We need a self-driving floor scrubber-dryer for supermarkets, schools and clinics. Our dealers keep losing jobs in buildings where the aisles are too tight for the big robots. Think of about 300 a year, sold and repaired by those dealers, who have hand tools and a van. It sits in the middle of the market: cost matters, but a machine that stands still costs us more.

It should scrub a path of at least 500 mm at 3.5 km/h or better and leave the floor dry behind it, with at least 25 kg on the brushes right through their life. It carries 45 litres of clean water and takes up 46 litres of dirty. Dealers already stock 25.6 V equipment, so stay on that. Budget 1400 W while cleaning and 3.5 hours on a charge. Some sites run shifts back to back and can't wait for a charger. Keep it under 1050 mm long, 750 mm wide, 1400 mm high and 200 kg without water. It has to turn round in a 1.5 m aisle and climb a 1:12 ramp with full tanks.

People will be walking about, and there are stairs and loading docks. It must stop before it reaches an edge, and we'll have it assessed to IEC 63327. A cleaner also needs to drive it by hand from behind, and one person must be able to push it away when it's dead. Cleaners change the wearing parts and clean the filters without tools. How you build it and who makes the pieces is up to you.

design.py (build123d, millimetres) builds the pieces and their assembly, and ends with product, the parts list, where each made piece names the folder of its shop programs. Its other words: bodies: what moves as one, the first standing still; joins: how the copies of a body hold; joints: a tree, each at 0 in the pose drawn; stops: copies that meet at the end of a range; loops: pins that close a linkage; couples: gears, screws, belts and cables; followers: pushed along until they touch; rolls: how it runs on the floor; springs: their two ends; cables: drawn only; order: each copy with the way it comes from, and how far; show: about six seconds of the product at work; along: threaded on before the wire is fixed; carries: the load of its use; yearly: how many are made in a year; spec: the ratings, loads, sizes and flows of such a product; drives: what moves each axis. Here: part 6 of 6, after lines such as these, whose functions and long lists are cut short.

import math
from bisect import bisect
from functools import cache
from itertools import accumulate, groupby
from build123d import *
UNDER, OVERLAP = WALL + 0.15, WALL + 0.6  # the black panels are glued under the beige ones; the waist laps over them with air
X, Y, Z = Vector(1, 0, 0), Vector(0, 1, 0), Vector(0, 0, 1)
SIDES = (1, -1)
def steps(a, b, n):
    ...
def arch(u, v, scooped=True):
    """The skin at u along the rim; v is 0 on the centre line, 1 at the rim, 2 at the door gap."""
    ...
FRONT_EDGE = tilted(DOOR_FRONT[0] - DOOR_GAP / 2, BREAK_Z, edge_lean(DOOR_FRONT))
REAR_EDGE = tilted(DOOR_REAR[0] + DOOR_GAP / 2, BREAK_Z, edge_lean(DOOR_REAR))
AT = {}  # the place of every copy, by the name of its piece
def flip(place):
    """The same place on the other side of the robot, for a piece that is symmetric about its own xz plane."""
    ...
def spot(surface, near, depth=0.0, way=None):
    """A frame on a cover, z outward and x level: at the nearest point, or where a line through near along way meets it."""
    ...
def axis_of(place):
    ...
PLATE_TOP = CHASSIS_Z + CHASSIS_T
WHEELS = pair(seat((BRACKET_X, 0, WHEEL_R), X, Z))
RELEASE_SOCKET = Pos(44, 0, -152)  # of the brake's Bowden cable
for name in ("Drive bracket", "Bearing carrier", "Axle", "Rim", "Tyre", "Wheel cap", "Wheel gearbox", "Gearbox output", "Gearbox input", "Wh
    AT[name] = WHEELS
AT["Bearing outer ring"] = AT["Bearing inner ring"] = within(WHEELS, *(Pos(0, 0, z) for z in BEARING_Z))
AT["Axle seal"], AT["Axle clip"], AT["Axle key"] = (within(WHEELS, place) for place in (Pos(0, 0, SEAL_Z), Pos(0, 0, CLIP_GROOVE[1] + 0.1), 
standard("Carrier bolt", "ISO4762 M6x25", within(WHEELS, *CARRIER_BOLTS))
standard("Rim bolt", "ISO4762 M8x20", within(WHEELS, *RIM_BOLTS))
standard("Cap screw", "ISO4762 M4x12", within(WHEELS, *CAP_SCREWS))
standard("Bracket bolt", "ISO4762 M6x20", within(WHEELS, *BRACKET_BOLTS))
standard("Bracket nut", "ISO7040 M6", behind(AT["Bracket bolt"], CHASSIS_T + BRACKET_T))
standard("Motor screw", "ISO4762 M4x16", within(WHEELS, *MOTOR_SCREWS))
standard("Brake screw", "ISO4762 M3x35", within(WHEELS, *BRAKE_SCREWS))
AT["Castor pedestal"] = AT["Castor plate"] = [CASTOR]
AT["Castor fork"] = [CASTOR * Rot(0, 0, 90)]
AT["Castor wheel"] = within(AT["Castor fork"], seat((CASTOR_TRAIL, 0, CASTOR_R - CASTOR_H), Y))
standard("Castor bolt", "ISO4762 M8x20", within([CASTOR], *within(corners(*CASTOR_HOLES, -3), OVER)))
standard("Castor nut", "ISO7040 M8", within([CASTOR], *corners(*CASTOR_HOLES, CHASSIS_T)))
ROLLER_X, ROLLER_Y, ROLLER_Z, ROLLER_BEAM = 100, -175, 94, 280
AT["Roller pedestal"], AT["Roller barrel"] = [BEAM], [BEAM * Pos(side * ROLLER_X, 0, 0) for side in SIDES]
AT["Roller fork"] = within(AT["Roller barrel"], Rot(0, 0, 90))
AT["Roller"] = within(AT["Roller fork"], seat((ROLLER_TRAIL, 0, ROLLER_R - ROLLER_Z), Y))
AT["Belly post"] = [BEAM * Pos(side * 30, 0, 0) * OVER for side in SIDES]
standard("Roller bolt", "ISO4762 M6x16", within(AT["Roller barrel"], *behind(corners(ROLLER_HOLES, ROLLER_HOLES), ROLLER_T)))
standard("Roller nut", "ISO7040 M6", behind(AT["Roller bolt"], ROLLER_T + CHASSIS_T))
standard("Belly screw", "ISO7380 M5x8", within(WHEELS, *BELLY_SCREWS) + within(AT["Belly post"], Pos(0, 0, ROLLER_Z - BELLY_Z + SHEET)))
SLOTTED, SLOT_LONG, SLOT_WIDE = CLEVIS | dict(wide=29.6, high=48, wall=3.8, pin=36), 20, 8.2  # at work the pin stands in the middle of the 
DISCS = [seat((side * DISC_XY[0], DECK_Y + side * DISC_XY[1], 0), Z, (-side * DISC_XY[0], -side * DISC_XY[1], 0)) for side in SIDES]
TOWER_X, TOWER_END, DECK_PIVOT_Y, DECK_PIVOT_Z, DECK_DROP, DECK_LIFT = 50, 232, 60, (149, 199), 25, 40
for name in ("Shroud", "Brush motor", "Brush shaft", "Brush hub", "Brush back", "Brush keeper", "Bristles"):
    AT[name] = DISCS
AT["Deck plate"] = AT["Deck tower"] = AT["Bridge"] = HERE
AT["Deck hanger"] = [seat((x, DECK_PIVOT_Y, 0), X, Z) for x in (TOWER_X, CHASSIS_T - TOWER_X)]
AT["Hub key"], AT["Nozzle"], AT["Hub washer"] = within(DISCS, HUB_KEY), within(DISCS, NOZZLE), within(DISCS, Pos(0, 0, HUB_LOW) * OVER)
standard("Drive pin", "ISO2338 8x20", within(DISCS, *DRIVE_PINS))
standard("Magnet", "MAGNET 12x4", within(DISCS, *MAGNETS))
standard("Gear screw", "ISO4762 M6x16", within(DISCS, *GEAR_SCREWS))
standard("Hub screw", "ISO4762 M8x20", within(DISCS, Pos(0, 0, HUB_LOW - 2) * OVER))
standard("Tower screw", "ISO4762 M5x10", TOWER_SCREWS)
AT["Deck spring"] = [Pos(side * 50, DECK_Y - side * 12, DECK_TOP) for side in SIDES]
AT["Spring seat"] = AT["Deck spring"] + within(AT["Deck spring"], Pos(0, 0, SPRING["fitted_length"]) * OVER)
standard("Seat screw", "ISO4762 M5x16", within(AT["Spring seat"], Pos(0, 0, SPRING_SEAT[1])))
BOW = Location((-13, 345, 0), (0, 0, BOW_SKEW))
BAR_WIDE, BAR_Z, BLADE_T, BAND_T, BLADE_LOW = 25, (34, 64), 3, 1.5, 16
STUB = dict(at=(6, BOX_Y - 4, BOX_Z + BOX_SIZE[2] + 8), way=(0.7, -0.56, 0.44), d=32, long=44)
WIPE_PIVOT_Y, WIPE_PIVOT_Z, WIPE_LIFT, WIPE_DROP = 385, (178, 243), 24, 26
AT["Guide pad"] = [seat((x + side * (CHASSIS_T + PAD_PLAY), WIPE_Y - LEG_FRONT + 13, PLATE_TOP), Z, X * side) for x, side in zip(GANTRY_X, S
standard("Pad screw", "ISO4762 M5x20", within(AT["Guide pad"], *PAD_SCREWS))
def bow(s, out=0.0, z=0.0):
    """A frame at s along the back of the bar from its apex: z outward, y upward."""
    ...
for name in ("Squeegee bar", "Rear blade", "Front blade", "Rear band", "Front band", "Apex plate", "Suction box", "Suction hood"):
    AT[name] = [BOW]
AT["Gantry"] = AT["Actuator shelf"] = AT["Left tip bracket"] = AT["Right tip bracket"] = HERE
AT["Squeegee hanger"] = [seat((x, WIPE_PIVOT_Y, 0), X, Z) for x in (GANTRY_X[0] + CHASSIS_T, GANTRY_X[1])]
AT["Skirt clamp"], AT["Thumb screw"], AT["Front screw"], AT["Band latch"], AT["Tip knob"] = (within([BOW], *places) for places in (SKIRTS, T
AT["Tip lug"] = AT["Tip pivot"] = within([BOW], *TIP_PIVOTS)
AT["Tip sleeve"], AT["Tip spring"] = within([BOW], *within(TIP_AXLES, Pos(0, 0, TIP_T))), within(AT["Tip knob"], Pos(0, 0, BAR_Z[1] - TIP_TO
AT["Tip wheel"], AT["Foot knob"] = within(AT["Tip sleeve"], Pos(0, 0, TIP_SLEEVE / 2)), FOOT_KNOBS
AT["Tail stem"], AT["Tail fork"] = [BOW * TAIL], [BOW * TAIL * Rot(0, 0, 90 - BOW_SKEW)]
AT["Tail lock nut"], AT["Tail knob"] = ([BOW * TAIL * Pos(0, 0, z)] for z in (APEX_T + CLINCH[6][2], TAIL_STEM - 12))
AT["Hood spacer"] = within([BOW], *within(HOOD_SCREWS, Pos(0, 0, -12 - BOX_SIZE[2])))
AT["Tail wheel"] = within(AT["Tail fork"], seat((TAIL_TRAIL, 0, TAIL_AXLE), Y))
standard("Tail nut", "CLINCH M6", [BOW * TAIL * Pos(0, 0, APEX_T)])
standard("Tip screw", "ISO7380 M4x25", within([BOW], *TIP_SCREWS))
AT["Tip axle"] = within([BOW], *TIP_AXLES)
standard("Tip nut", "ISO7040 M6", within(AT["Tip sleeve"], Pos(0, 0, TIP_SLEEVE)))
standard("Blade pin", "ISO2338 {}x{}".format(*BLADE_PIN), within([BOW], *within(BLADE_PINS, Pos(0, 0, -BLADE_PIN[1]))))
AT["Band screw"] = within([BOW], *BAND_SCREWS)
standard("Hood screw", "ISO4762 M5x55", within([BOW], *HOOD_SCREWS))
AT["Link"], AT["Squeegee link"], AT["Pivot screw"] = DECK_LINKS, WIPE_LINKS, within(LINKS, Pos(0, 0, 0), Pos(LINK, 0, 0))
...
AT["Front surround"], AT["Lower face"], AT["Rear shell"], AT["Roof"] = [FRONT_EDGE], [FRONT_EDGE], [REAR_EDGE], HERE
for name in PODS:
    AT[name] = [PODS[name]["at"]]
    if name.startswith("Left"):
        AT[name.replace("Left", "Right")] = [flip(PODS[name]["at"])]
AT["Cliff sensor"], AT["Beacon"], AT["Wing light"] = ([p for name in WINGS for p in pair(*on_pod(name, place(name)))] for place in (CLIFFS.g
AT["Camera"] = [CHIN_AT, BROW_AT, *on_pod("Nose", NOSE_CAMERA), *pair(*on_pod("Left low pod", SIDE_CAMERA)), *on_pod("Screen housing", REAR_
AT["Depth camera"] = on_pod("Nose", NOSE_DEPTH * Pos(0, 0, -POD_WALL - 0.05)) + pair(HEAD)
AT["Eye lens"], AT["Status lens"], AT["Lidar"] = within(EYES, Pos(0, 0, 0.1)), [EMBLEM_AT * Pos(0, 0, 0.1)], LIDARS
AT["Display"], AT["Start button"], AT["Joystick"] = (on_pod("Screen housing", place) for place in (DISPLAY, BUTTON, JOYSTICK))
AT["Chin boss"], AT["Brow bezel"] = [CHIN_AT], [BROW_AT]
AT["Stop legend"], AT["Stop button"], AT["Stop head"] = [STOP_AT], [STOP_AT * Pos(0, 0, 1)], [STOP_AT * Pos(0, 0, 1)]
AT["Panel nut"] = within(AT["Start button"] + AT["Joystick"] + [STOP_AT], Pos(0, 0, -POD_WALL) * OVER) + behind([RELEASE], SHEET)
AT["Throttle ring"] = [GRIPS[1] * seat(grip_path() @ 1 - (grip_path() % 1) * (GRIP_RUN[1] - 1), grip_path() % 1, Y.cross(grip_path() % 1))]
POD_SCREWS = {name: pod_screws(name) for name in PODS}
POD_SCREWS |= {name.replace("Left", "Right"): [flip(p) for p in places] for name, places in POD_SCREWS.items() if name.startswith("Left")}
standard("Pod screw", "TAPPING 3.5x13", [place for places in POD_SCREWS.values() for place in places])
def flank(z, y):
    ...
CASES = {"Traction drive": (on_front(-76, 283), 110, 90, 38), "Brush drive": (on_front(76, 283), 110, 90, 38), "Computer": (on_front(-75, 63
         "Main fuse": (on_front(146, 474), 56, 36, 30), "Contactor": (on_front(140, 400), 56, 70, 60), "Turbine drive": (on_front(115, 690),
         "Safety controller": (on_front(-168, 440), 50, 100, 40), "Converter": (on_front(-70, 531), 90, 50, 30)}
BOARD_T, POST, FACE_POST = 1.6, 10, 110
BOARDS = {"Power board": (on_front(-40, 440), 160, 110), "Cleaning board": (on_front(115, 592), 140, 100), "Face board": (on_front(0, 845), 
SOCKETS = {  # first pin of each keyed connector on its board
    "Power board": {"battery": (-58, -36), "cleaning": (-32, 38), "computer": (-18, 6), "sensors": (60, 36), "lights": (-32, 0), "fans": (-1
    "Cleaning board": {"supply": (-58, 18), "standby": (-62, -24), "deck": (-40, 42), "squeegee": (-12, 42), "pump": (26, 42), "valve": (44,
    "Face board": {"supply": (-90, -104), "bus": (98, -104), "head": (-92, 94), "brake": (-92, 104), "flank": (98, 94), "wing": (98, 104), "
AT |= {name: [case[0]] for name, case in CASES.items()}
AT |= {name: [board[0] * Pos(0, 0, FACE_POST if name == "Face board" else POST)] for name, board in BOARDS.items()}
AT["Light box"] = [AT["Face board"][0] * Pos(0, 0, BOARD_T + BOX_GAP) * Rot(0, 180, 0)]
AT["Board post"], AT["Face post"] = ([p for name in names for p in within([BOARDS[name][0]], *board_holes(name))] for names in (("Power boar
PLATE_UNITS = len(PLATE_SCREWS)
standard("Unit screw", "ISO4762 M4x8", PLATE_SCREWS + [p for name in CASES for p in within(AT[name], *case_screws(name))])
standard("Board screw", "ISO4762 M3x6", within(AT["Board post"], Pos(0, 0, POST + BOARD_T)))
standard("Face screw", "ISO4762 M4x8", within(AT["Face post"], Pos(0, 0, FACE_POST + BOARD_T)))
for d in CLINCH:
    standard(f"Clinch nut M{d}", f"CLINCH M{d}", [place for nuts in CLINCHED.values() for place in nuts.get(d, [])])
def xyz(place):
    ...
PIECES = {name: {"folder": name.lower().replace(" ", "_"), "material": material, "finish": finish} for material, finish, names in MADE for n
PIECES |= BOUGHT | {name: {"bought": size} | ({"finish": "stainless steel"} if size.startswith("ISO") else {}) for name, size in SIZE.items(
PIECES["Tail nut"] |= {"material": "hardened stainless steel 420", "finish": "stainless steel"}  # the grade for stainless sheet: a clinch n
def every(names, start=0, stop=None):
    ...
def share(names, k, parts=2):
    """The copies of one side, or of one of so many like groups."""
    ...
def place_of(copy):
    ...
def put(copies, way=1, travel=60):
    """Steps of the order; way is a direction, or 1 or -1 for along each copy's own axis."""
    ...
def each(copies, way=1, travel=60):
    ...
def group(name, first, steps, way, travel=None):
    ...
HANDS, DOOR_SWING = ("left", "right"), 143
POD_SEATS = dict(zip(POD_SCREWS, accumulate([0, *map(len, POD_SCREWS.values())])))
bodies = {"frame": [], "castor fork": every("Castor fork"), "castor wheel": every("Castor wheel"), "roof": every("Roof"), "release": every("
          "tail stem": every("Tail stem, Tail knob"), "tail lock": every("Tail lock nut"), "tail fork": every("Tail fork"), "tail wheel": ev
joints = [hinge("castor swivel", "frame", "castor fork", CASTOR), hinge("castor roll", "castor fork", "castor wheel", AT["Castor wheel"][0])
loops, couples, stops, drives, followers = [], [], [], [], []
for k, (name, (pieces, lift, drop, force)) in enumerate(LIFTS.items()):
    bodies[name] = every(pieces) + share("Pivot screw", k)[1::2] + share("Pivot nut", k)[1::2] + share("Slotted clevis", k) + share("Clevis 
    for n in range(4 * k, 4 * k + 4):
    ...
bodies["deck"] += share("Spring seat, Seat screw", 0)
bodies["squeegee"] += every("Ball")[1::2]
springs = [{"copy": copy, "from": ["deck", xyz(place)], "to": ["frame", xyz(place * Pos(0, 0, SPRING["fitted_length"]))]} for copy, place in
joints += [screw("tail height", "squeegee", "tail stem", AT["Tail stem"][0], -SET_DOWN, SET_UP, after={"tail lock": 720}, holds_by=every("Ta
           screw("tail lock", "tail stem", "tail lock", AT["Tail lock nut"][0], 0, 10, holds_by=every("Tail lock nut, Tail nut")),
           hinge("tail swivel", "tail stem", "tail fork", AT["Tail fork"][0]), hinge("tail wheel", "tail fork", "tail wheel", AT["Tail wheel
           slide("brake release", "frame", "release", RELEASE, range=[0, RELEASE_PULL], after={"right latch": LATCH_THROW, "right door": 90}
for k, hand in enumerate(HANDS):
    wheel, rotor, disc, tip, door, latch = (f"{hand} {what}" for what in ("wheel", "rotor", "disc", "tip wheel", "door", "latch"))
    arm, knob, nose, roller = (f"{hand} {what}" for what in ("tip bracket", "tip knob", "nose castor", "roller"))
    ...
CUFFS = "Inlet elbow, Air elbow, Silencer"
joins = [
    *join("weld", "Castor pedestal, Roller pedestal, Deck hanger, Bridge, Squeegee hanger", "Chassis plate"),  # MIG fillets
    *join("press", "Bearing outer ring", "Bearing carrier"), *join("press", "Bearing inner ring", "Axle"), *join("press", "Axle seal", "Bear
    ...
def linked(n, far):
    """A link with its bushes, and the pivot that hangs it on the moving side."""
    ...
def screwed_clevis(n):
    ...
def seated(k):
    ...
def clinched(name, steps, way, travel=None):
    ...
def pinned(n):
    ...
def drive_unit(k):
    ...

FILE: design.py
def disc_drive(k):
    own = lambda names: share(names, k)
    return [*put(own("Brush motor, Brush shaft"), Z, 80), *put(own("Gear screw")), *put(own("Hub key"), Plane(DISCS[k]).x_dir, 20), *group(f"{HANDS[k]} brush hub", own("Brush hub"), put(own("Drive pin")) + put(own("Magnet"), -Z), -Z, 70),
            *put(own("Hub washer")), *put(own("Hub screw")), *put(own("Brush back, Brush keeper, Bristles"), -Z)]


def to_mouth(place, middle, aside, pull=12):
    """Off its bead, across the dome until its middle lies under the mouth, and out."""
    off = axis_of(place) * -pull
    across = NECKS[1].position + X * aside - (place * Pos(0, 0, -middle)).position - off
    return [off, X * across.X, Y * across.Y, Z * 200]


def cuff(k):
    """A rubber elbow or the silencer, with its clip."""
    copy = every(CUFFS)[k]
    return group(f"cuff {k + 1}", copy, put(every("Hose clip", k, k + 1), -1, 20), axis_of(place_of(copy)), 24)


def tip_bracket(k):
    own, out = lambda names: share(names, k), axis_of(AT["Tip lug"][k])
    wheel = put(own("Tip axle"), -1, 30) + put(own("Tip sleeve")) + put(own("Tip wheel")) + put(own("Tip nut"))
    return [*group(f"{HANDS[k]} tip", f"{HANDS[k].capitalize()} tip bracket-1", wheel, Z, 90), *put(own("Tip pivot")), *put(own("Tip knob"))]


def fitted_pod(name, steps):
    first = POD_SEATS[name]
    return group(name.lower(), f"{name}-1", steps, axis_of(AT[name][0]), 60) + put(every("Pod screw", first, first + len(POD_SCREWS[name])), 1, 20)


def shoulder(k):
    hand = HANDS[k].capitalize()
    lights = lambda n: each(share("Cliff sensor", n, 4), 1, 14) + each(share("Beacon, Wing light", n, 4), 1, 10)
    return group(f"{HANDS[k]} shoulder", f"{hand} shoulder-1", [*fitted_pod(f"{hand} wing", lights(k)), *fitted_pod(f"{hand} rear pod", lights(2 + k) + put([f"Depth camera-{2 + k}"])), *put(every("Shoulder cleat")[k::2], -1, 30)], X * SIDES[k], 150)


def hung_door(k):
    own, out = lambda names: share(names, k), axis_of(AT["Latch case"][k])
    return [*group(f"{HANDS[k]} liner", own("Door liner"), [*put(own("Liner nut")), *put(own("Door leaf"), -Y, 40), *put(own("Liner screw"))], out, 120),
            {"put": own("Latch case, Latch slide"), "path": [[0, -140, 0], xyz(out * 120)]}, *put(own("Latch screw")), *put(every(f"{HANDS[k].capitalize()} door"), out, 120)]


FORWARD, BACKWARD = axis_of(on_front(0, 0)), axis_of(on_rear(0, 0))
order = [
    {"put": ["Chassis plate-1"]}, *each("Castor pedestal, Roller pedestal, Deck hanger", -Z), *each("Bridge, Squeegee hanger", Z, 120),
    *put("Castor plate, Castor fork, Castor wheel", -Z), *put("Castor bolt", 1, 30), *put("Castor nut", 1, 20), *screwed_clevis(1),
    *put("Roller barrel, Roller fork, Roller", -Z, 90), *put("Roller bolt", 1, 30), *({"put": [nut], "path": [[0, 0, 14], [0, math.copysign(90, place_of(nut).position.Y - ROLLER_Y), 0]]} for nut in every("Roller nut")), *put("Belly post", 1, 20), *seated(1),
    *group("squeegee lift", "Gantry-1", [s for n in range(4, 8) for s in linked(n, True)] + screwed_clevis(2), Y, 250), *(s for n in range(4, 8) for s in linked(n, False)), *put("Guide pad"), *put("Pad screw"),
    *group("deck", "Deck plate-1", [*put("Deck tower", Z), *put("Tower screw"), *screwed_clevis(0), *put(share("Actuator, Actuator rod", 0), Z), *pinned(0), *(s for n in range(4) for s in linked(n, True)),
                                    *put("Shroud", -Z), *put("Nozzle"), *disc_drive(0), *disc_drive(1), *seated(0), *put("Deck spring", 1, 30)], -Z, 360), *pinned(1), *(s for n in range(4) for s in linked(n, False)),
    *drive_unit(0), *drive_unit(1), *put("Bracket bolt"), *put("Bracket nut", 1, 14),
    *group("base", "Front base-1", [*put("Slot grille", -Y), *put("Left headlight", axis_of(HEADLIGHT_AT)), *put("Right headlight", axis_of(flip(HEADLIGHT_AT))), *put(every("Block", 0, 4), Z, 30)], -Y, 350), *put(every("Block screw", 0, 4), 1, 30),
    *put("Chassis bush, Hose bush", 1, 20), *put("Pump, Valve"), *put(every("Unit screw", 0, PLATE_UNITS - 4), 1, 20),
    *clinched("Belly plate", [], -Z, 120), *put("Belly screw"), *group("guard", "Floor guard-1", put("Bristle strip", -Z), -Y, 350), *put("Guard screw"),
    *clinched("Battery floor", put("Battery rail, Battery runner") + put("Rail screw") + put("Release guide, Release knob", 1, 80) + put(["Panel nut-4"], 1, 80) + put("Release switch", -1, 60), Z, 200), *put(every("Foot screw", 0, len(FLOOR_FEET)), 1, 20), *clinched("Tank shelf", [], Z, 60),

    *group("solution tank", "Solution tank-1", put(every("Tank boss", 0, 4) + every("Drain elbow, Drain clip")) + put("Strainer", -Z) + put("Drain valve", -X, 50), Z, 300),
    *group("recovery tank", "Recovery tank-1", [*put(every("Tank boss", 4) + every("Drain outlet")), *put("Air port, Suction port", 1, 160), *group("float", "Float seat-1", put("Float cage", -1, 80), to_mouth(AIR_PORT, 53, 0, 25)),
                                                {"put": every("Debris basket"), "path": [xyz(leg) for leg in to_mouth(AT["Debris basket"][0], 46, 6)]}], Z, 300),
    *clinched("Top plate", put("Loom clip, Shoulder socket", 1, 20), Z, 120), *put("Probe seal", 1, 40), *put("Long level sensor, Level sensor", 1, 720),
    *group("tray", "Spill tray-1", put("Tray drain", 1, 10) + put("Filler seal, Recovery seal", 1, 20), Z, 40), *put("Filler cap, Recovery cap"),
    *clinched("Front bulkhead", [], Vector(0, -1, 0.6).normalized(), 100),
    *clinched("Rear bulkhead", put("Grip bar") + put("Bar screw") + put("Grip pin") + put("Cooling port, Console socket", 1, 30), [BACKWARD * (PORT_BARB - TANK_GAP + 0.3), axis_of(REAR_EDGE) * 110, Y * 250]),
    *put(share("Foot screw", 2, 4), 1, 20), *put(share("Foot screw", 3, 4), 1, 20), *put("Tie screw"), *put("Tank screw"),
    *cuff(0), *cuff(1), *cuff(3), *put("Cable bush, Door switch", 1, 30), *put("Lidar"), *put(every("Unit screw", PLATE_UNITS - 4, PLATE_UNITS), 1, 20),
    *group("squeegee actuator", "Actuator shelf-1", screwed_clevis(3) + put(share("Actuator, Actuator rod", 1), -Z) + pinned(3), Y, 150), *put("Arm screw"), *pinned(2),
    *group("turbine", "Turbine-1", [*put("Turbine mount", 1, 110), *put("Turbine screw", 1, 20), *cuff(2), *cuff(4)], BACKWARD, 200), *put("Mount screw", 1, 20),
    *put(", ".join(CASES)), *put(every("Unit screw", PLATE_UNITS)), *put("Board post, Face post"), *put(", ".join(BOARDS)), *put("Board screw, Face screw"), *put("Fan"), *put("Fan screw", 1, 40),
    *put("Console plug", -axis_of(REAR_EDGE), 18),  # on the slack of its harness, just before the back is hung
    *group("back", "Rear shell-1", [*group("console", "Console-1", [*put("Brake light", Y), *put("Speaker", -Y),
                                                                    *fitted_pod("Screen housing", put("Display, Start button, Joystick") + put(every("Panel nut", 0, 2)) + put(["Camera-6"])),
                                                                    *fitted_pod("Stop bezel", put("Stop legend") + put("Stop button, Stop head") + put(["Panel nut-3"]))], -Y, 400), *put(every("Cleat", 4), -1, 30)], BACKWARD, 300),
    *put("Grip", 1, 250), {"put": every("Grip screw"), "path": [xyz(axis_of(GRIP_SCREWS[0]) * 40), [0, 0, 150]]}, *put("Throttle ring", 1, 100), *put("Grip cap", 1, 20),
    *group("front waist", "Front waist-1", put(every("Block", 4, 8), Z, 30), -Y, 350), *put(every("Block screw", 4, 8), 1, 30),
    *group("face", "Front surround-1", [*put("Chin boss"), *put(["Camera-1"]), *fitted_pod("Left low pod", put(["Camera-4"])), *fitted_pod("Right low pod", put(["Camera-5"])),
                                        *group("upper face", "Upper face-1", [*put("Eye lens, Status lens, Brow bezel"), *put("Light box", Y), *put(["Camera-2"]), *fitted_pod("Nose", [{"put": ["Depth camera-1"], "path": [xyz(axis_of(AT["Depth camera"][0]) * -4), [0, 100, 0]]}] + put(["Camera-3"]))], Vector(0, 1, 0), 400),
                                        *put("Hatch seal", Y, 200), *put(every("Cleat", 0, 4), -1, 30)], [axis_of(FRONT_EDGE) * 125, FORWARD * 300]),
    *shoulder(0), *shoulder(1), *put("Cleat screw"), *put(["Shoulder plug-1"], X, 18), *put(["Shoulder plug-2"], -X, 18), *group("hatch", "Lower face-1", put("Hatch strike", Y), -Y, 100),
    *group("rear waist", "Rear waist-1", put(every("Block", 8), Z, 30), Y, 650), *put(every("Block screw", 8), 1, 30),
    *group("squeegee", "Squeegee bar-1", [*put("Rear blade", axis_of(BOW * bow(0)), 400), *put("Blade pin", 1, 20), *put("Rear band", axis_of(BOW * bow(0)), 300), *put("Band latch"), *put("Band screw", 1, 20),
                                          *put("Front blade", -Z), *put("Front band", -Z), *put("Front screw", 1, 20), *put("Skirt clamp"), *put("Thumb screw"),
                                          *put("Tip lug, Tip spring", Z), *put("Tip screw"), *tip_bracket(0), *tip_bracket(1),
                                          *put("Apex plate"), *put("Tail nut"), *put("Tail stem, Tail fork, Tail wheel", -Z), *put("Tail lock nut"), *put("Tail knob"),
                                          *put("Suction box, Hood spacer"), *put("Suction hood"), *put("Hood screw", 1, 70)], axis_of(BOW * bow(0)), 500),
    *put("Foot knob", 1, 24),
    *put("Left side light", X), *put("Right side light", -X), *put("Battery", X, 520), *put("Battery knob", 1, 20), *put("Battery plug", -Y, 30), *put("Signal plug", 1, 20),
    *put("Bumper", -1), *put(share("Jamb leaf", 0), X), *put(share("Jamb leaf", 1), -X), *put("Jamb screw"), *hung_door(0), *hung_door(1), *put(share("Hinge bar", 0), X), *put(share("Hinge bar", 1), -X), *put("Hinge pin", 1, PIN_LONG + 2), *put("Roof"),
]

# ---------------------------------------------------------------- cables and hoses
# 25.6 V, 150 A, 25 mm2: battery > plug > main fuse > contactor > fuse box; every load returns to the fuse box's minus bar, and that to the plug.
# Fuse box: 60 A, 10 mm2 > traction drive (wheel motors, brakes, encoders); 50 A, 10 mm2 > brush drive; 30 A, 4 mm2 > turbine drive (2 x 2.5 mm2 to the turbine); 10 A > cleaning board (lifts 2.7 and 1 A, pump 2 A, valve, level probes).
# 25.6 V, 15 A, not switched: main fuse > power board. Its fuses feed both converters (7.5 A), the face board (3 A; all lamps), the cleaning board's logic with both fans (2 A) and the safety controller with its coils (3 A).
# 12 V, 12.5 A: converter > computer (60 W), and through its USB ports cameras (12 W): 6 A. 12 V, 5 A: power board > lidars and display, 1.1 A. 5 V: cleaning board > Hall sensors and joystick.
# Safety controller, in: both break contacts of the stop button, the lidars' field outputs, the four cliff sensors (which it feeds), the computer's watchdog, grip switch, start button, the contactor's mirror contacts,
# both contacts of the brake release, both door switches, and the battery's pilot loop. A drop under a beam stops the robot; it cannot start with the brakes lifted, a door open or the charger plugged in.
# Out: safe stop of the traction drive, both contactor coils, the precharge relay and the start button's lamp. A stop halts brushes and lifts and ramps the wheels down at 1.5 m/s2;
# after 0.8 s both poles open, every motor and the valve lose their supply, and the brakes fall in. Only the start button restarts, after a precharge, and only if both poles have opened.
# CAN: battery (charge, current, warnings) > safety controller > computer > cleaning board > brush drive > traction drive. The cleaning board reads the joystick, sets the turbine drive and the face board, and clears its outputs when the switched rail drops.
# It stops the turbine when the recovery probe reads full. The pack reaches 29.2 V; 30 V suppressors guard both rails, and the logic regulators take 72 V.
# Two Bowden cables from the pull knob lift both brakes, so that a dead robot can be pushed.
PANEL, LOOM_OUT, MAIN_D = on_front(0, 0), 46, 8.5


def cable(d, *points, finish="black rubber"):
    """Straight runs between corners, each corner rounded. A point lies on the frame, or comes with its body."""
    on = [p[0] if isinstance(p, list) else "frame" for p in points]
    points = [Vector(xyz(p[1] if isinstance(p, list) else p)) for p in points]
    runs, ways = zip(*(((b - a).length, (b - a).normalized()) for a, b in zip(points, points[1:])))
    turns = [0, *(math.tan(math.radians(a.get_angle(b)) / 2) + 1e-6 for a, b in zip(ways, ways[1:])), 0]
    marks = [(on[0], points[0], ways[0])]
    for k in range(1, len(runs)):
        cut = turns[k] * min(5 * d, runs[k - 1] / (turns[k - 1] + turns[k]), runs[k] / (turns[k] + turns[k + 1]))
        marks += [(on[k], points[k] - ways[k - 1] * cut, ways[k - 1]), (on[k], points[k] + ways[k] * cut, ways[k])]
    marks.append((on[-1], points[-1], ways[-1]))
    marks = marks[:1] + [b for a, b in zip(marks, marks[1:]) if (b[1] - a[1]).length > 0.5]
    return {"d": d, "finish": finish, "through": [[body, xyz(p), xyz(way)] for body, p, way in marks]}


def front(x, z, out):
    return (PANEL * Pos(x, z, out)).position


def points_on(place, *points):
    return [(place * Pos(*p)).position for p in points]


def other_side(points, side):
    return [Vector(side * x, y, z) for x, y, z in points]


def socket(board, name):
    return AT[board][0] * Pos(*SOCKETS[board][name], 0 if board == "Face board" else BOARD_T)


def terminal(case, x, y):
    return AT[case][0] * Pos(x, y, CASES[case][3])


def lifted(place, out, *corners):
    """From a socket square to the bulkhead to a level, and on by corners in x and z."""
    x, z, _ = (PANEL.inverse() * place).position
    return [place.position, *(front(a if a is not None else x, b if b is not None else z, out) for a, b in ((x, z), *corners))]


def jumper(d, a, b, out, *corners, **more):
    return cable(d, *lifted(a, out, *corners), *lifted(b, out)[::-1], **more)


def port(n):
    """Out of the computer's upper face."""
    x, out = 66 - 12 * (n // 2), 14 + 14 * (n % 2)
    return points_on(AT["Computer"][0], (x, CASES["Computer"][2] / 2, out), (x, CASES["Computer"][2] / 2 + 20 + 3 * n, out))


def under_floor(place, out, side, lane):
    """Down the side of the panel and back through the bulkhead; lane: its place in the hole."""
    x, z = side * (WAYS[0][0] + lane[0]), WAYS[0][1] + lane[1]
    return lifted(place, out, (x, None), (x, z)) + [front(x, z, -45)]


def under_chassis(x, y):
    return points_on(AT["Chassis bush"][0], (x, y, 53), (x, y, -67))


def over_top(n):
    """Up behind the face board, and over both bulkheads through the clips, clear of the tank caps; n: its place in the loom."""
    x, lane = 30 + 4 * n, Vector(2.4 * math.sqrt(n + 0.5), 0).rotate(Axis.Z, 137.5 * n)
    return [front(x, 800 + 4 * n, LOOM_OUT), front(x, 1040, LOOM_OUT), *((LOOM_X + lane.X, y, LOOM_Z + lane.Y) for y in (-110, 320)), (125 + lane.X, 372, LOOM_Z + lane.Y)]


def from_safety(x, y, out):
    """From the safety controller to the foot of the loom."""
    return lifted(terminal("Safety controller", x, y), out, (None, 520), (22, 520), (22, 720))


def to_back(n, start, k, *end):
    """A lead through the loom to one of the console's sockets, and its other half from the plug on."""
    place, lane = AT["Console socket"][k], (5 * (n % 3) - 5, 5 + 5 * (n // 3 % 3))
    return [[*start, *over_top(n)[n == 8:], *points_on(place, (-50, *lane), (-20, *lane))], [*points_on(place, (42, *lane), (75 + 3 * n, *lane)), *end]]


def to_screen(n, start, lane, *end):
    return to_back(n, start, 0, (100, 445, 975 - 3 * n), *points_on(SCREEN_HOLE, (lane[0] + 30, lane[1] - 20, -60), (*lane, -30), (*lane, 12)), *end)


def to_safety(lane, x, y, out):
    """Forward past the solution tank, through the bulkhead, and across the panel."""
    a, b = WAYS[2][0] + lane[0], WAYS[2][1] + lane[1]
    return [front(a, b, -50), front(a, b, 36), front(160, 500 + lane[1] / 3, out), *lifted(terminal("Safety controller", x, y), out, (None, 500 + lane[1] / 3))[::-1]]


POWER, SIGNAL, CLEAR_HOSE = {"finish": "red rubber"}, {"finish": "grey plastic"}, {"finish": "clear"}
SCREEN_HOLE = spot(arch, (0, 490, 1010), UNDER)
cables = [
    *(cable(MAIN_D, *points_on(PLUG, (50, y, 15), (85, y, 15)), (212, 92, PLUG.position.Z - y / 2), *(front(WAYS[2][0] + 4, WAYS[2][1] - y / 2, level) for level in (-30, out)), *rest, **more) for y, out, rest, more in (
        (-12, 62, lifted(terminal("Main fuse", 14, 0), 62)[::-1], POWER), (12, 76, lifted(terminal("Fuse box", 0, 11), 76)[::-1], {}))),
    jumper(MAIN_D, terminal("Main fuse", -16, 0), terminal("Contactor", -16, 14), 90, **POWER), jumper(MAIN_D, terminal("Contactor", -16, -14), terminal("Fuse box", 0, -11), 92, **POWER),
    *(jumper(d, terminal("Fuse box", way, row), terminal(drive, x - row, y), out, **more) for row, more in ((-11, POWER), (11, {}))
      for d, way, drive, x, y, out in ((7, -40, "Brush drive", 20, 30, 64), (7, -20, "Traction drive", 36, 30, 82), (5, 20, "Turbine drive", 24, -14, 88))),
    jumper(5, terminal("Fuse box", 40, -11), socket("Cleaning board", "supply"), 52),
    jumper(4, terminal("Main fuse", -2, -10), socket("Power board", "battery"), 104, **POWER), jumper(4, terminal("Fuse box", 40, 11), socket("Power board", "battery") * Pos(0, -5.5, 0), 48),
    jumper(4, socket("Power board", "contactor"), terminal("Contactor", 14, 14), 76), jumper(3, socket("Power board", "enable"), terminal("Safety controller", 14, -28), 62),
    jumper(4, socket("Power board", "stop"), terminal("Safety controller", 14, -40), 56), jumper(3, terminal("Safety controller", -14, -40), terminal("Traction drive", 0, 30), 56),
    jumper(5, terminal("Safety controller", 0, -40), terminal("Contactor", 14, -14), 84, (None, 362), (130, 362)), jumper(4, terminal("Safety controller", 14, 40), terminal("Computer", -70, -55), 68, **SIGNAL),
    jumper(4, socket("Power board", "cleaning"), socket("Cleaning board", "standby"), 44, (None, 530), (53, 530)),
    jumper(5, socket("Power board", "computer"), terminal("Converter", -35, -15), 50), jumper(5, terminal("Converter", 35, 15), terminal("Computer", 60, -55), 74),
    cable(4, *lifted(socket("Power board", "lights"), 80, (-10, 540)), front(-90, 700, 80), *lifted(socket("Face board", "supply"), 80)[::-1]),
    jumper(3, terminal("Computer", 60, -35), socket("Cleaning board", "bus"), 68, **SIGNAL), jumper(3, socket("Cleaning board", "bus"), terminal("Brush drive", -15, 30), 52, (None, 515), (36, 515), (36, 350), (61, 338), **SIGNAL),
    jumper(3, terminal("Brush drive", -45, -10), terminal("Traction drive", 45, -10), 52, **SIGNAL), jumper(3, socket("Cleaning board", "turbine"), terminal("Turbine drive", 0, -14), 46, **SIGNAL),
    jumper(3, socket("Cleaning board", "face"), socket("Face board", "bus"), 74, (98, 650), **SIGNAL),
    cable(7, *under_floor(terminal("Turbine drive", -30, 14), 68, 1, (-11, -2)), (171, -60, 250), (192, 120, 250), (192, 350, 290), (190, 430, 296), (188, 474, 400), *points_on(TURBINE, (25, -60, VAC_MOTOR[1] + 22), (25, 0, VAC_MOTOR[1] + 22), (25, 0, VAC_MOTOR[1]))),
    *(cable(3, *lifted(socket("Power board", "fans"), 70, (None, 340), (fan.position.X * 0.3, 340)), *points_on(Pos(fan.position), (-math.copysign(55, fan.position.X), 0, 22), (-math.copysign(FAN[0] / 2, fan.position.X), 0, 22))) for fan in FANS),
    cable(4, *points_on(SIGNAL_SOCKET, (26, 0, 24), (70, 0, 26)), *to_safety((14, 0), 0, 14, 98), **SIGNAL),
    cable(3, AT["Door switch"][1] * Pos(0, 0, -DOOR_SWITCH[1]), AT["Door switch"][0] * Pos(0, 0, -DOOR_SWITCH[1]), **SIGNAL),
    cable(3, *points_on(AT["Door switch"][0], (0, 5.5, -20), (0, 85, -20)), (212, 60, SHELF_Z + 12), *to_safety((2, 15), 14, 14, 92), **SIGNAL),
    cable(3, *points_on(RELEASE, (0, -37, -36), (0, -80, -36)), *under_floor(terminal("Safety controller", 14, 0), 72, -1, (-2, 12))[::-1], **SIGNAL),
    cable(3, *lifted(socket("Cleaning board", "solution"), 62, (-70, 660)), front(-70, 1085, 62), (-70, -95, LOOM_Z), (-70, -48, LOOM_Z), *points_on(LEVELS[0], (0, 0, 53), (0, 0, 22)), **SIGNAL),
    cable(3, *lifted(socket("Cleaning board", "recovery"), 62, (-50, 660)), front(-50, 1085, 62), (-50, -95, LOOM_Z), *points_on(LEVELS[1], (0, -110, 12), (0, -16, 12)), **SIGNAL),
    cable(4, *under_floor(socket("Cleaning board", "pump"), 38, 1, (-9, 9)), (120, -92, 292), (-60, -92, 305), *points_on(PUMP_AT, (-40, 0, 88), (-40, 0, 65))),
    cable(3, *under_floor(socket("Cleaning board", "valve"), 32, 1, (0, 13)), (170, 36, 315), *points_on(VALVE_AT, (0, 0, 98), (0, 0, 78))),
    cable(5, *under_floor(socket("Cleaning board", "deck"), 56, 1, (9, 9)), (191, 60, 330), (60, 190, 330), ["deck actuator", (40, 304, 345)], *(["deck actuator", p] for p in points_on(AT["Actuator"][0], (40, -38, 30), (21, -38, 30)))),
    cable(5, *under_floor(socket("Cleaning board", "squeegee"), 50, 1, (12, 0)), (202, 60, 300), (202, 350, 300), (200, 425, 300), (60, 425, 440), *(["squeegee actuator", p] for p in points_on(AT["Actuator"][1], (-50, -38, 30), (-21, -38, 30)))),
    *(cable(d, *half, **more) for d, more, halves in (
        (4, POWER, to_back(0, from_safety(-14, 40, 64), 1, (120, 452, 930), (40, 452, 880), *points_on(STOP_AT, (0, 0, -70), (0, 0, -46)))),
        (4, {}, to_screen(1, [*lifted(socket("Power board", "sensors"), 56, (30, 560)), front(30, 720, 56)], (-10, 4), *points_on(AT["Display"][0], (-20, -30, -32), (-20, -30, -11)))),
        (4, SIGNAL, to_screen(2, port(0), (0, 7), *points_on(AT["Display"][0], (0, -30, -32), (0, -30, -11)))),
        (3, SIGNAL, to_screen(3, port(1), (0, -12), *points_on(AT["Camera"][5], (0, 0, -16)))),
        (4, SIGNAL, to_screen(4, from_safety(0, 40, 69), (-12, -3), *points_on(AT["Start button"][0], (0, 0, -48), (0, 0, -30)))),
        (4, SIGNAL, to_screen(5, lifted(socket("Cleaning board", "console"), 52, (None, 740)), (12, -3), *points_on(AT["Joystick"][0], (0, 0, -48), (0, 0, -30)))),
        (3, {}, to_back(6, from_safety(7, 28, 60), 1, (110, 446, 950), (-140, 446, 950), (-150, 380, 1060), *points_on(GRIPS[1], (GRIP_D / 2 + 2, 0, 30), (GRIP_D / 2 + 2, 0, 52)),
                        *(GRIPS[1] * Pos(GRIP_R, 0, GRIP_RUN[0]) * Rot(0, angle, 0) * Pos(GRIP_D / 2 + 2 - GRIP_R, 0, 0) for angle in steps(0, GRIP_ANGLE + 1.6, 3)))),
        (3, {}, to_back(7, port(2), 1, (120, 456, 910), (50, 456, 800), *points_on(SPEAKER_AT, (0, 0, -55), (0, 0, -34)))),
        (3, {}, to_back(8, lifted(socket("Face board", "brake"), 60), 1, (124, 460, 900), (90, 470, 770), *points_on(BRAKE_AT, (-30, 14, -16), (0, 0, -14), (0, 0, 0.15))))) for half in halves),
    cable(3, *lifted(terminal("Computer", 45, -55), 96, (None, 330)), *points_on(CHIN_AT, (0, 0, -34), (0, 0, -16)), **SIGNAL),
    cable(3, *port(3), front(-20, 1090, 28), *points_on(BROW_AT, (0, 0, -32), (0, 0, -16)), **SIGNAL),
    *(cable(3, *port(4 + n), front(-30 - 6 * n, 1060, 22), *on_pod("Nose", Pos(0, y, -35), Pos(0, y, 8)), *points_on(place, (0, 0, -depth - 9), (0, 0, -depth)), **SIGNAL)
      for n, (place, y, depth) in enumerate(((AT["Camera"][2], 14, 16), (AT["Depth camera"][0], 6, 10)))),
    cable(10, *points_on(AT["Strainer"][0], (0, 0, -76), (0, 0, -112)), *points_on(PUMP_AT, (135, 14, 36), (100, 14, 36)), **CLEAR_HOSE), cable(12, *points_on(PUMP_AT, (56, 46, 28)), *points_on(VALVE_AT, (16, -29, 28)), **CLEAR_HOSE),
    cable(DRAIN_HOSE[0], *points_on(DRAINS[0], (BARB * DRAIN_D[0], 0, ELBOW_REACH), (BARB * DRAIN_D[0] + 92, 0, ELBOW_REACH)), AT["Drain valve"][0] * Pos(0, 0, -210), AT["Drain valve"][0], **CLEAR_HOSE),
    cable(DRAIN_HOSE[1], DRAINS[1] * Pos(0, 0, BARB * DRAIN_D[1]), *((place.position.X, place.position.Y, FLOOR_Z + 35) for place in (DRAINS[1], AT["Drain valve"][1])), AT["Drain valve"][1]),
    cable(38, *points_on(AT["Air elbow"][0] * ELBOW_END, (0, 0, 0), (0, 0, 100)), *points_on(AT["Air elbow"][1] * ELBOW_END, (0, 0, 100), (0, 0, 0))), cable(38, TURBINE * COOLING_INLET, AT["Air elbow"][2] * ELBOW_END),
    cable(20, TRAY_DRAIN * Pos(BARB * TRAY_DRAIN_D, 0, ELBOW_REACH), *((-126, y, z) for y, z in ((TRAY_DRAIN.position.Y, 1158), (116, 1156), (358, 1144), (420, 1140), (424, 1070))), (-135, 425, 620), (AIR_WAY_X, 516, 400), (AIR_WAY_X, 516, 180), **CLEAR_HOSE),

    cable(38, *(["squeegee", BOW * Pos(Vector(STUB["at"]) + Vector(STUB["way"]).normalized() * run)] for run in (STUB["long"], STUB["long"] + 80)), (66, 516, 290), (188, 440, 450), (188, 402, 730), *points_on(AT["Inlet elbow"][0] * ELBOW_END, (0, 0, 140), (0, 0, 0))),
]
for k, side in enumerate((1, -1)):  # left, then right
    x, nozzle, mine = WAYS[k][0], AT["Nozzle"][k], lambda *points: other_side(points, side)
    cables += [
        cable(7, *lifted(terminal("Traction drive", 20 * side - 10, -30), 72), *under_chassis(side * 8, 11), *mine((90, -40, 150), (90, 0, 150)), *points_on(WHEELS[k], (30, 0, -110))),
        cable(5, *lifted(terminal("Traction drive", 20 * side - 10, -8), 88), *under_chassis(side * 13, -1), *mine((22, -40, 140), (22, 0, 140)), *points_on(WHEELS[k], (19, 0, -178)), **SIGNAL),
        cable(7, *lifted(terminal("Brush drive", 30 * side + 10, -24), 74, (x, 267)), front(x, 267, -45), *mine((170, 50, 275)),
              *(["deck", p] for p in points_on(Pos(DISCS[k].position), (0, -110, 275), (0, -44, 275)))),
        cable(10, *points_on(VALVE_AT, (16 * side, 29, 28), (16 * side, 62, 28)), *mine((72, 170, 270)), nozzle * Pos(0, 0, 185), ["deck", nozzle * Pos(0, 0, 20)], **CLEAR_HOSE),
        cable(5, *points_on(RELEASE, (0, 4 * side, -66), (0, 4 * side, -120)), *points_on(AT["Hose bush"][2 + k], (0, 0, RELEASE.position.Z - PLATE_TOP)), WHEELS[k] * RELEASE_SOCKET),
        cable(3, *lifted(terminal("Safety controller", -14, -28 + 12 * k), 66, (None, 354), (side * 156, 354)), *points_on(LIDARS[k], (0, -12, 75), (0, -12, 38)), **SIGNAL),
        cable(4, *lifted(socket("Power board", "sensors"), 62 + 30 * k, (side * 190, 345)), *points_on(LIDARS[k], (0, 0, 75), (0, 0, 38))),
        cable(4, *lifted(terminal("Computer", -30 - 30 * k, -55), 82, (None, 510), (side * 176, 510), (side * 176, 350)), *points_on(LIDARS[k], (0, 12, 75), (0, 12, 38)), **SIGNAL),
        cable(3, *lifted(terminal("Computer", 15 - 30 * k, -55), 74, (None, 500), (side * 170, 500)), *mine(*points_on(PODS["Left low pod"]["at"], (31, 0, -30), (31, 0, 10))), **SIGNAL),
        cable(3, *lifted(socket("Face board", "head"), 90, (-40 + 6 * side, 690)), front(-40 + 6 * side, 330, 104), *under_chassis(side * 4, -13), *mine((120, -222, 140), *points_on(HEADLIGHT_AT, (0, 0, -40), (0, 0, 0.15)))),
        cable(3, *lifted(socket("Face board", "flank"), 70, (side * 194, 690), (side * 194, 266)), front(side * 194, 266, -45), *mine((205, 40, FLANK[1]), flank(FLANK[1], 40))),
    ]
    plug = AT["Shoulder plug"][0]
    for n, start in enumerate((lifted(socket("Face board", "wing"), 56), lifted(socket("Face board", "beacon"), 56), port(6 + k), from_safety(-7 - 7 * k, 28, 54 + 22 * k))):
        lane, (inner, end) = side * (4 + 5 * n) - 6, mine(*points_on(plug, (-60, 5 * n - 7.5, 10), (-20, 5 * n - 7.5, 10)))
        cables.append(cable(4, *start, front(lane, 1040, 36), (lane, -110, LOOM_Z), (lane, -20, LOOM_Z), (lane, inner.Y, inner.Z), end))
    for name, rear in zip(WINGS, (False, True)):  # the shoulder's own harness
        at, sensor, lamp_at = PODS[name]["at"], CLIFFS[name] * Pos(0, 0, -11), DOTS[name]
        leads = [((0, 3), [pod_tip(name) * Pos(*p) for p in (((-4, 0, -14), (0, 0, 0)) if rear else ((0, 5, -24), (0, 4, -12), (0, -0.3, 0)))]), ((3, 0), [lamp_at * Pos(0, 0, -11), lamp_at]),
                 ((-3, 0), [sensor * Pos(0, 0, -7), sensor])] + [((0, -3), [at.inverse() * HEAD * Pos(16, 0, z) for z in (-19, -10)])] * rear
        for n, (lane, end) in enumerate(leads):
            way = [(x + lane[0], y, z + lane[1]) for x, y, z in (((188, 320, 1140), (187, 368, 1138), (190, 378, 1105)) if rear else ((182, -60, 1140), (182, -108, 1140), (186, -112, 1105)))]
            start = points_on(plug, *((x, (6 if rear else -6) + lane[0], 11 + lane[1]) for x in (42, 76)))
            cables.append(cable(3 if n < 2 else 2, *mine(*start, *way, *points_on(at, (lane[0] + 24 * rear, lane[1], -34), (*lane, -4), (*lane, 14), *(tuple(p.position) for p in end)))))

RAISED, LANDED, FLOATING = ({"deck lift": deck, "squeegee lift": wipe, "deck float.slide": play, "squeegee float.slide": play}
                            for deck, wipe, play in ((-DECK_LIFT, -WIPE_LIFT, 0), (0, BLADE_LOW, 0), (SLOT_LONG / 2, BLADE_LOW + SLOT_LONG / 2, SLOT_LONG / 2)))
product = {
    "name": "Autonomous floor scrubber", "yearly": 300, "pieces": PIECES, "bodies": bodies, "joins": joins, "joints": joints, "loops": loops, "couples": couples, "followers": followers, "stops": stops, "springs": springs, "drives": drives, "cables": cables, "order": order,
    "rolls": {"along": [0, -1, 0], "wheels": [["left wheel", "Tyre-1"], ["right wheel", "Tyre-2"], ["castor roll", "Castor wheel-1"], ["left roller", "Roller-1"], ["right roller", "Roller-2"]]},
    "carries": [{"on": ["Solution tank-1"], "newtons": 450}, {"on": ["Recovery tank-1"], "newtons": 460}],
    "show": [
        {"move": RAISED, "seconds": 0.8}, {"light": True, "move": RAISED | {"roll": 150}, "seconds": 0.8}, {"move": LANDED, "seconds": 0.6}, {"move": FLOATING, "seconds": 0.2},
        {"move": FLOATING | {"roll": 800, "left disc": -1800, "right disc": 1800}, "seconds": 2.4, "steady": True},
        {"move": LANDED, "seconds": 0.2}, {"move": RAISED | {"left latch": LATCH_THROW}, "seconds": 0.6}, {"move": {"left door": 90}, "seconds": 1},
    ],
    "spec": {"size": [927, 674, 1230], "grams": 172000, "volts": 25.6, "watts": 1400, "run_hours": 3.5,
             "flows": [{"of": "air", "bar": 0.1, "in": xyz(BOW * bow(0, -BAR_WIDE / 2, BAR_Z[0] + 3)), "out": xyz(BOW * Pos(Vector(STUB["at"]) + Vector(STUB["way"]).normalized() * (STUB["long"] - 3))), "bore": 16},
                       {"of": "air", "bar": 0.1, "in": xyz(INLET * Pos(0, 0, PORT_BARB - 4)), "out": xyz(AIR_PORT * Pos(0, 0, PORT_BARB - 4)), "bore": 6},  # the bore is that of one of the float screen's eight slots
                       {"of": "water", "bar": 2, "in": xyz(VALVE_AT * Pos(16, -27, 28)), "out": xyz(VALVE_AT * Pos(-16, 27, 28)), "bore": 5}]},
}
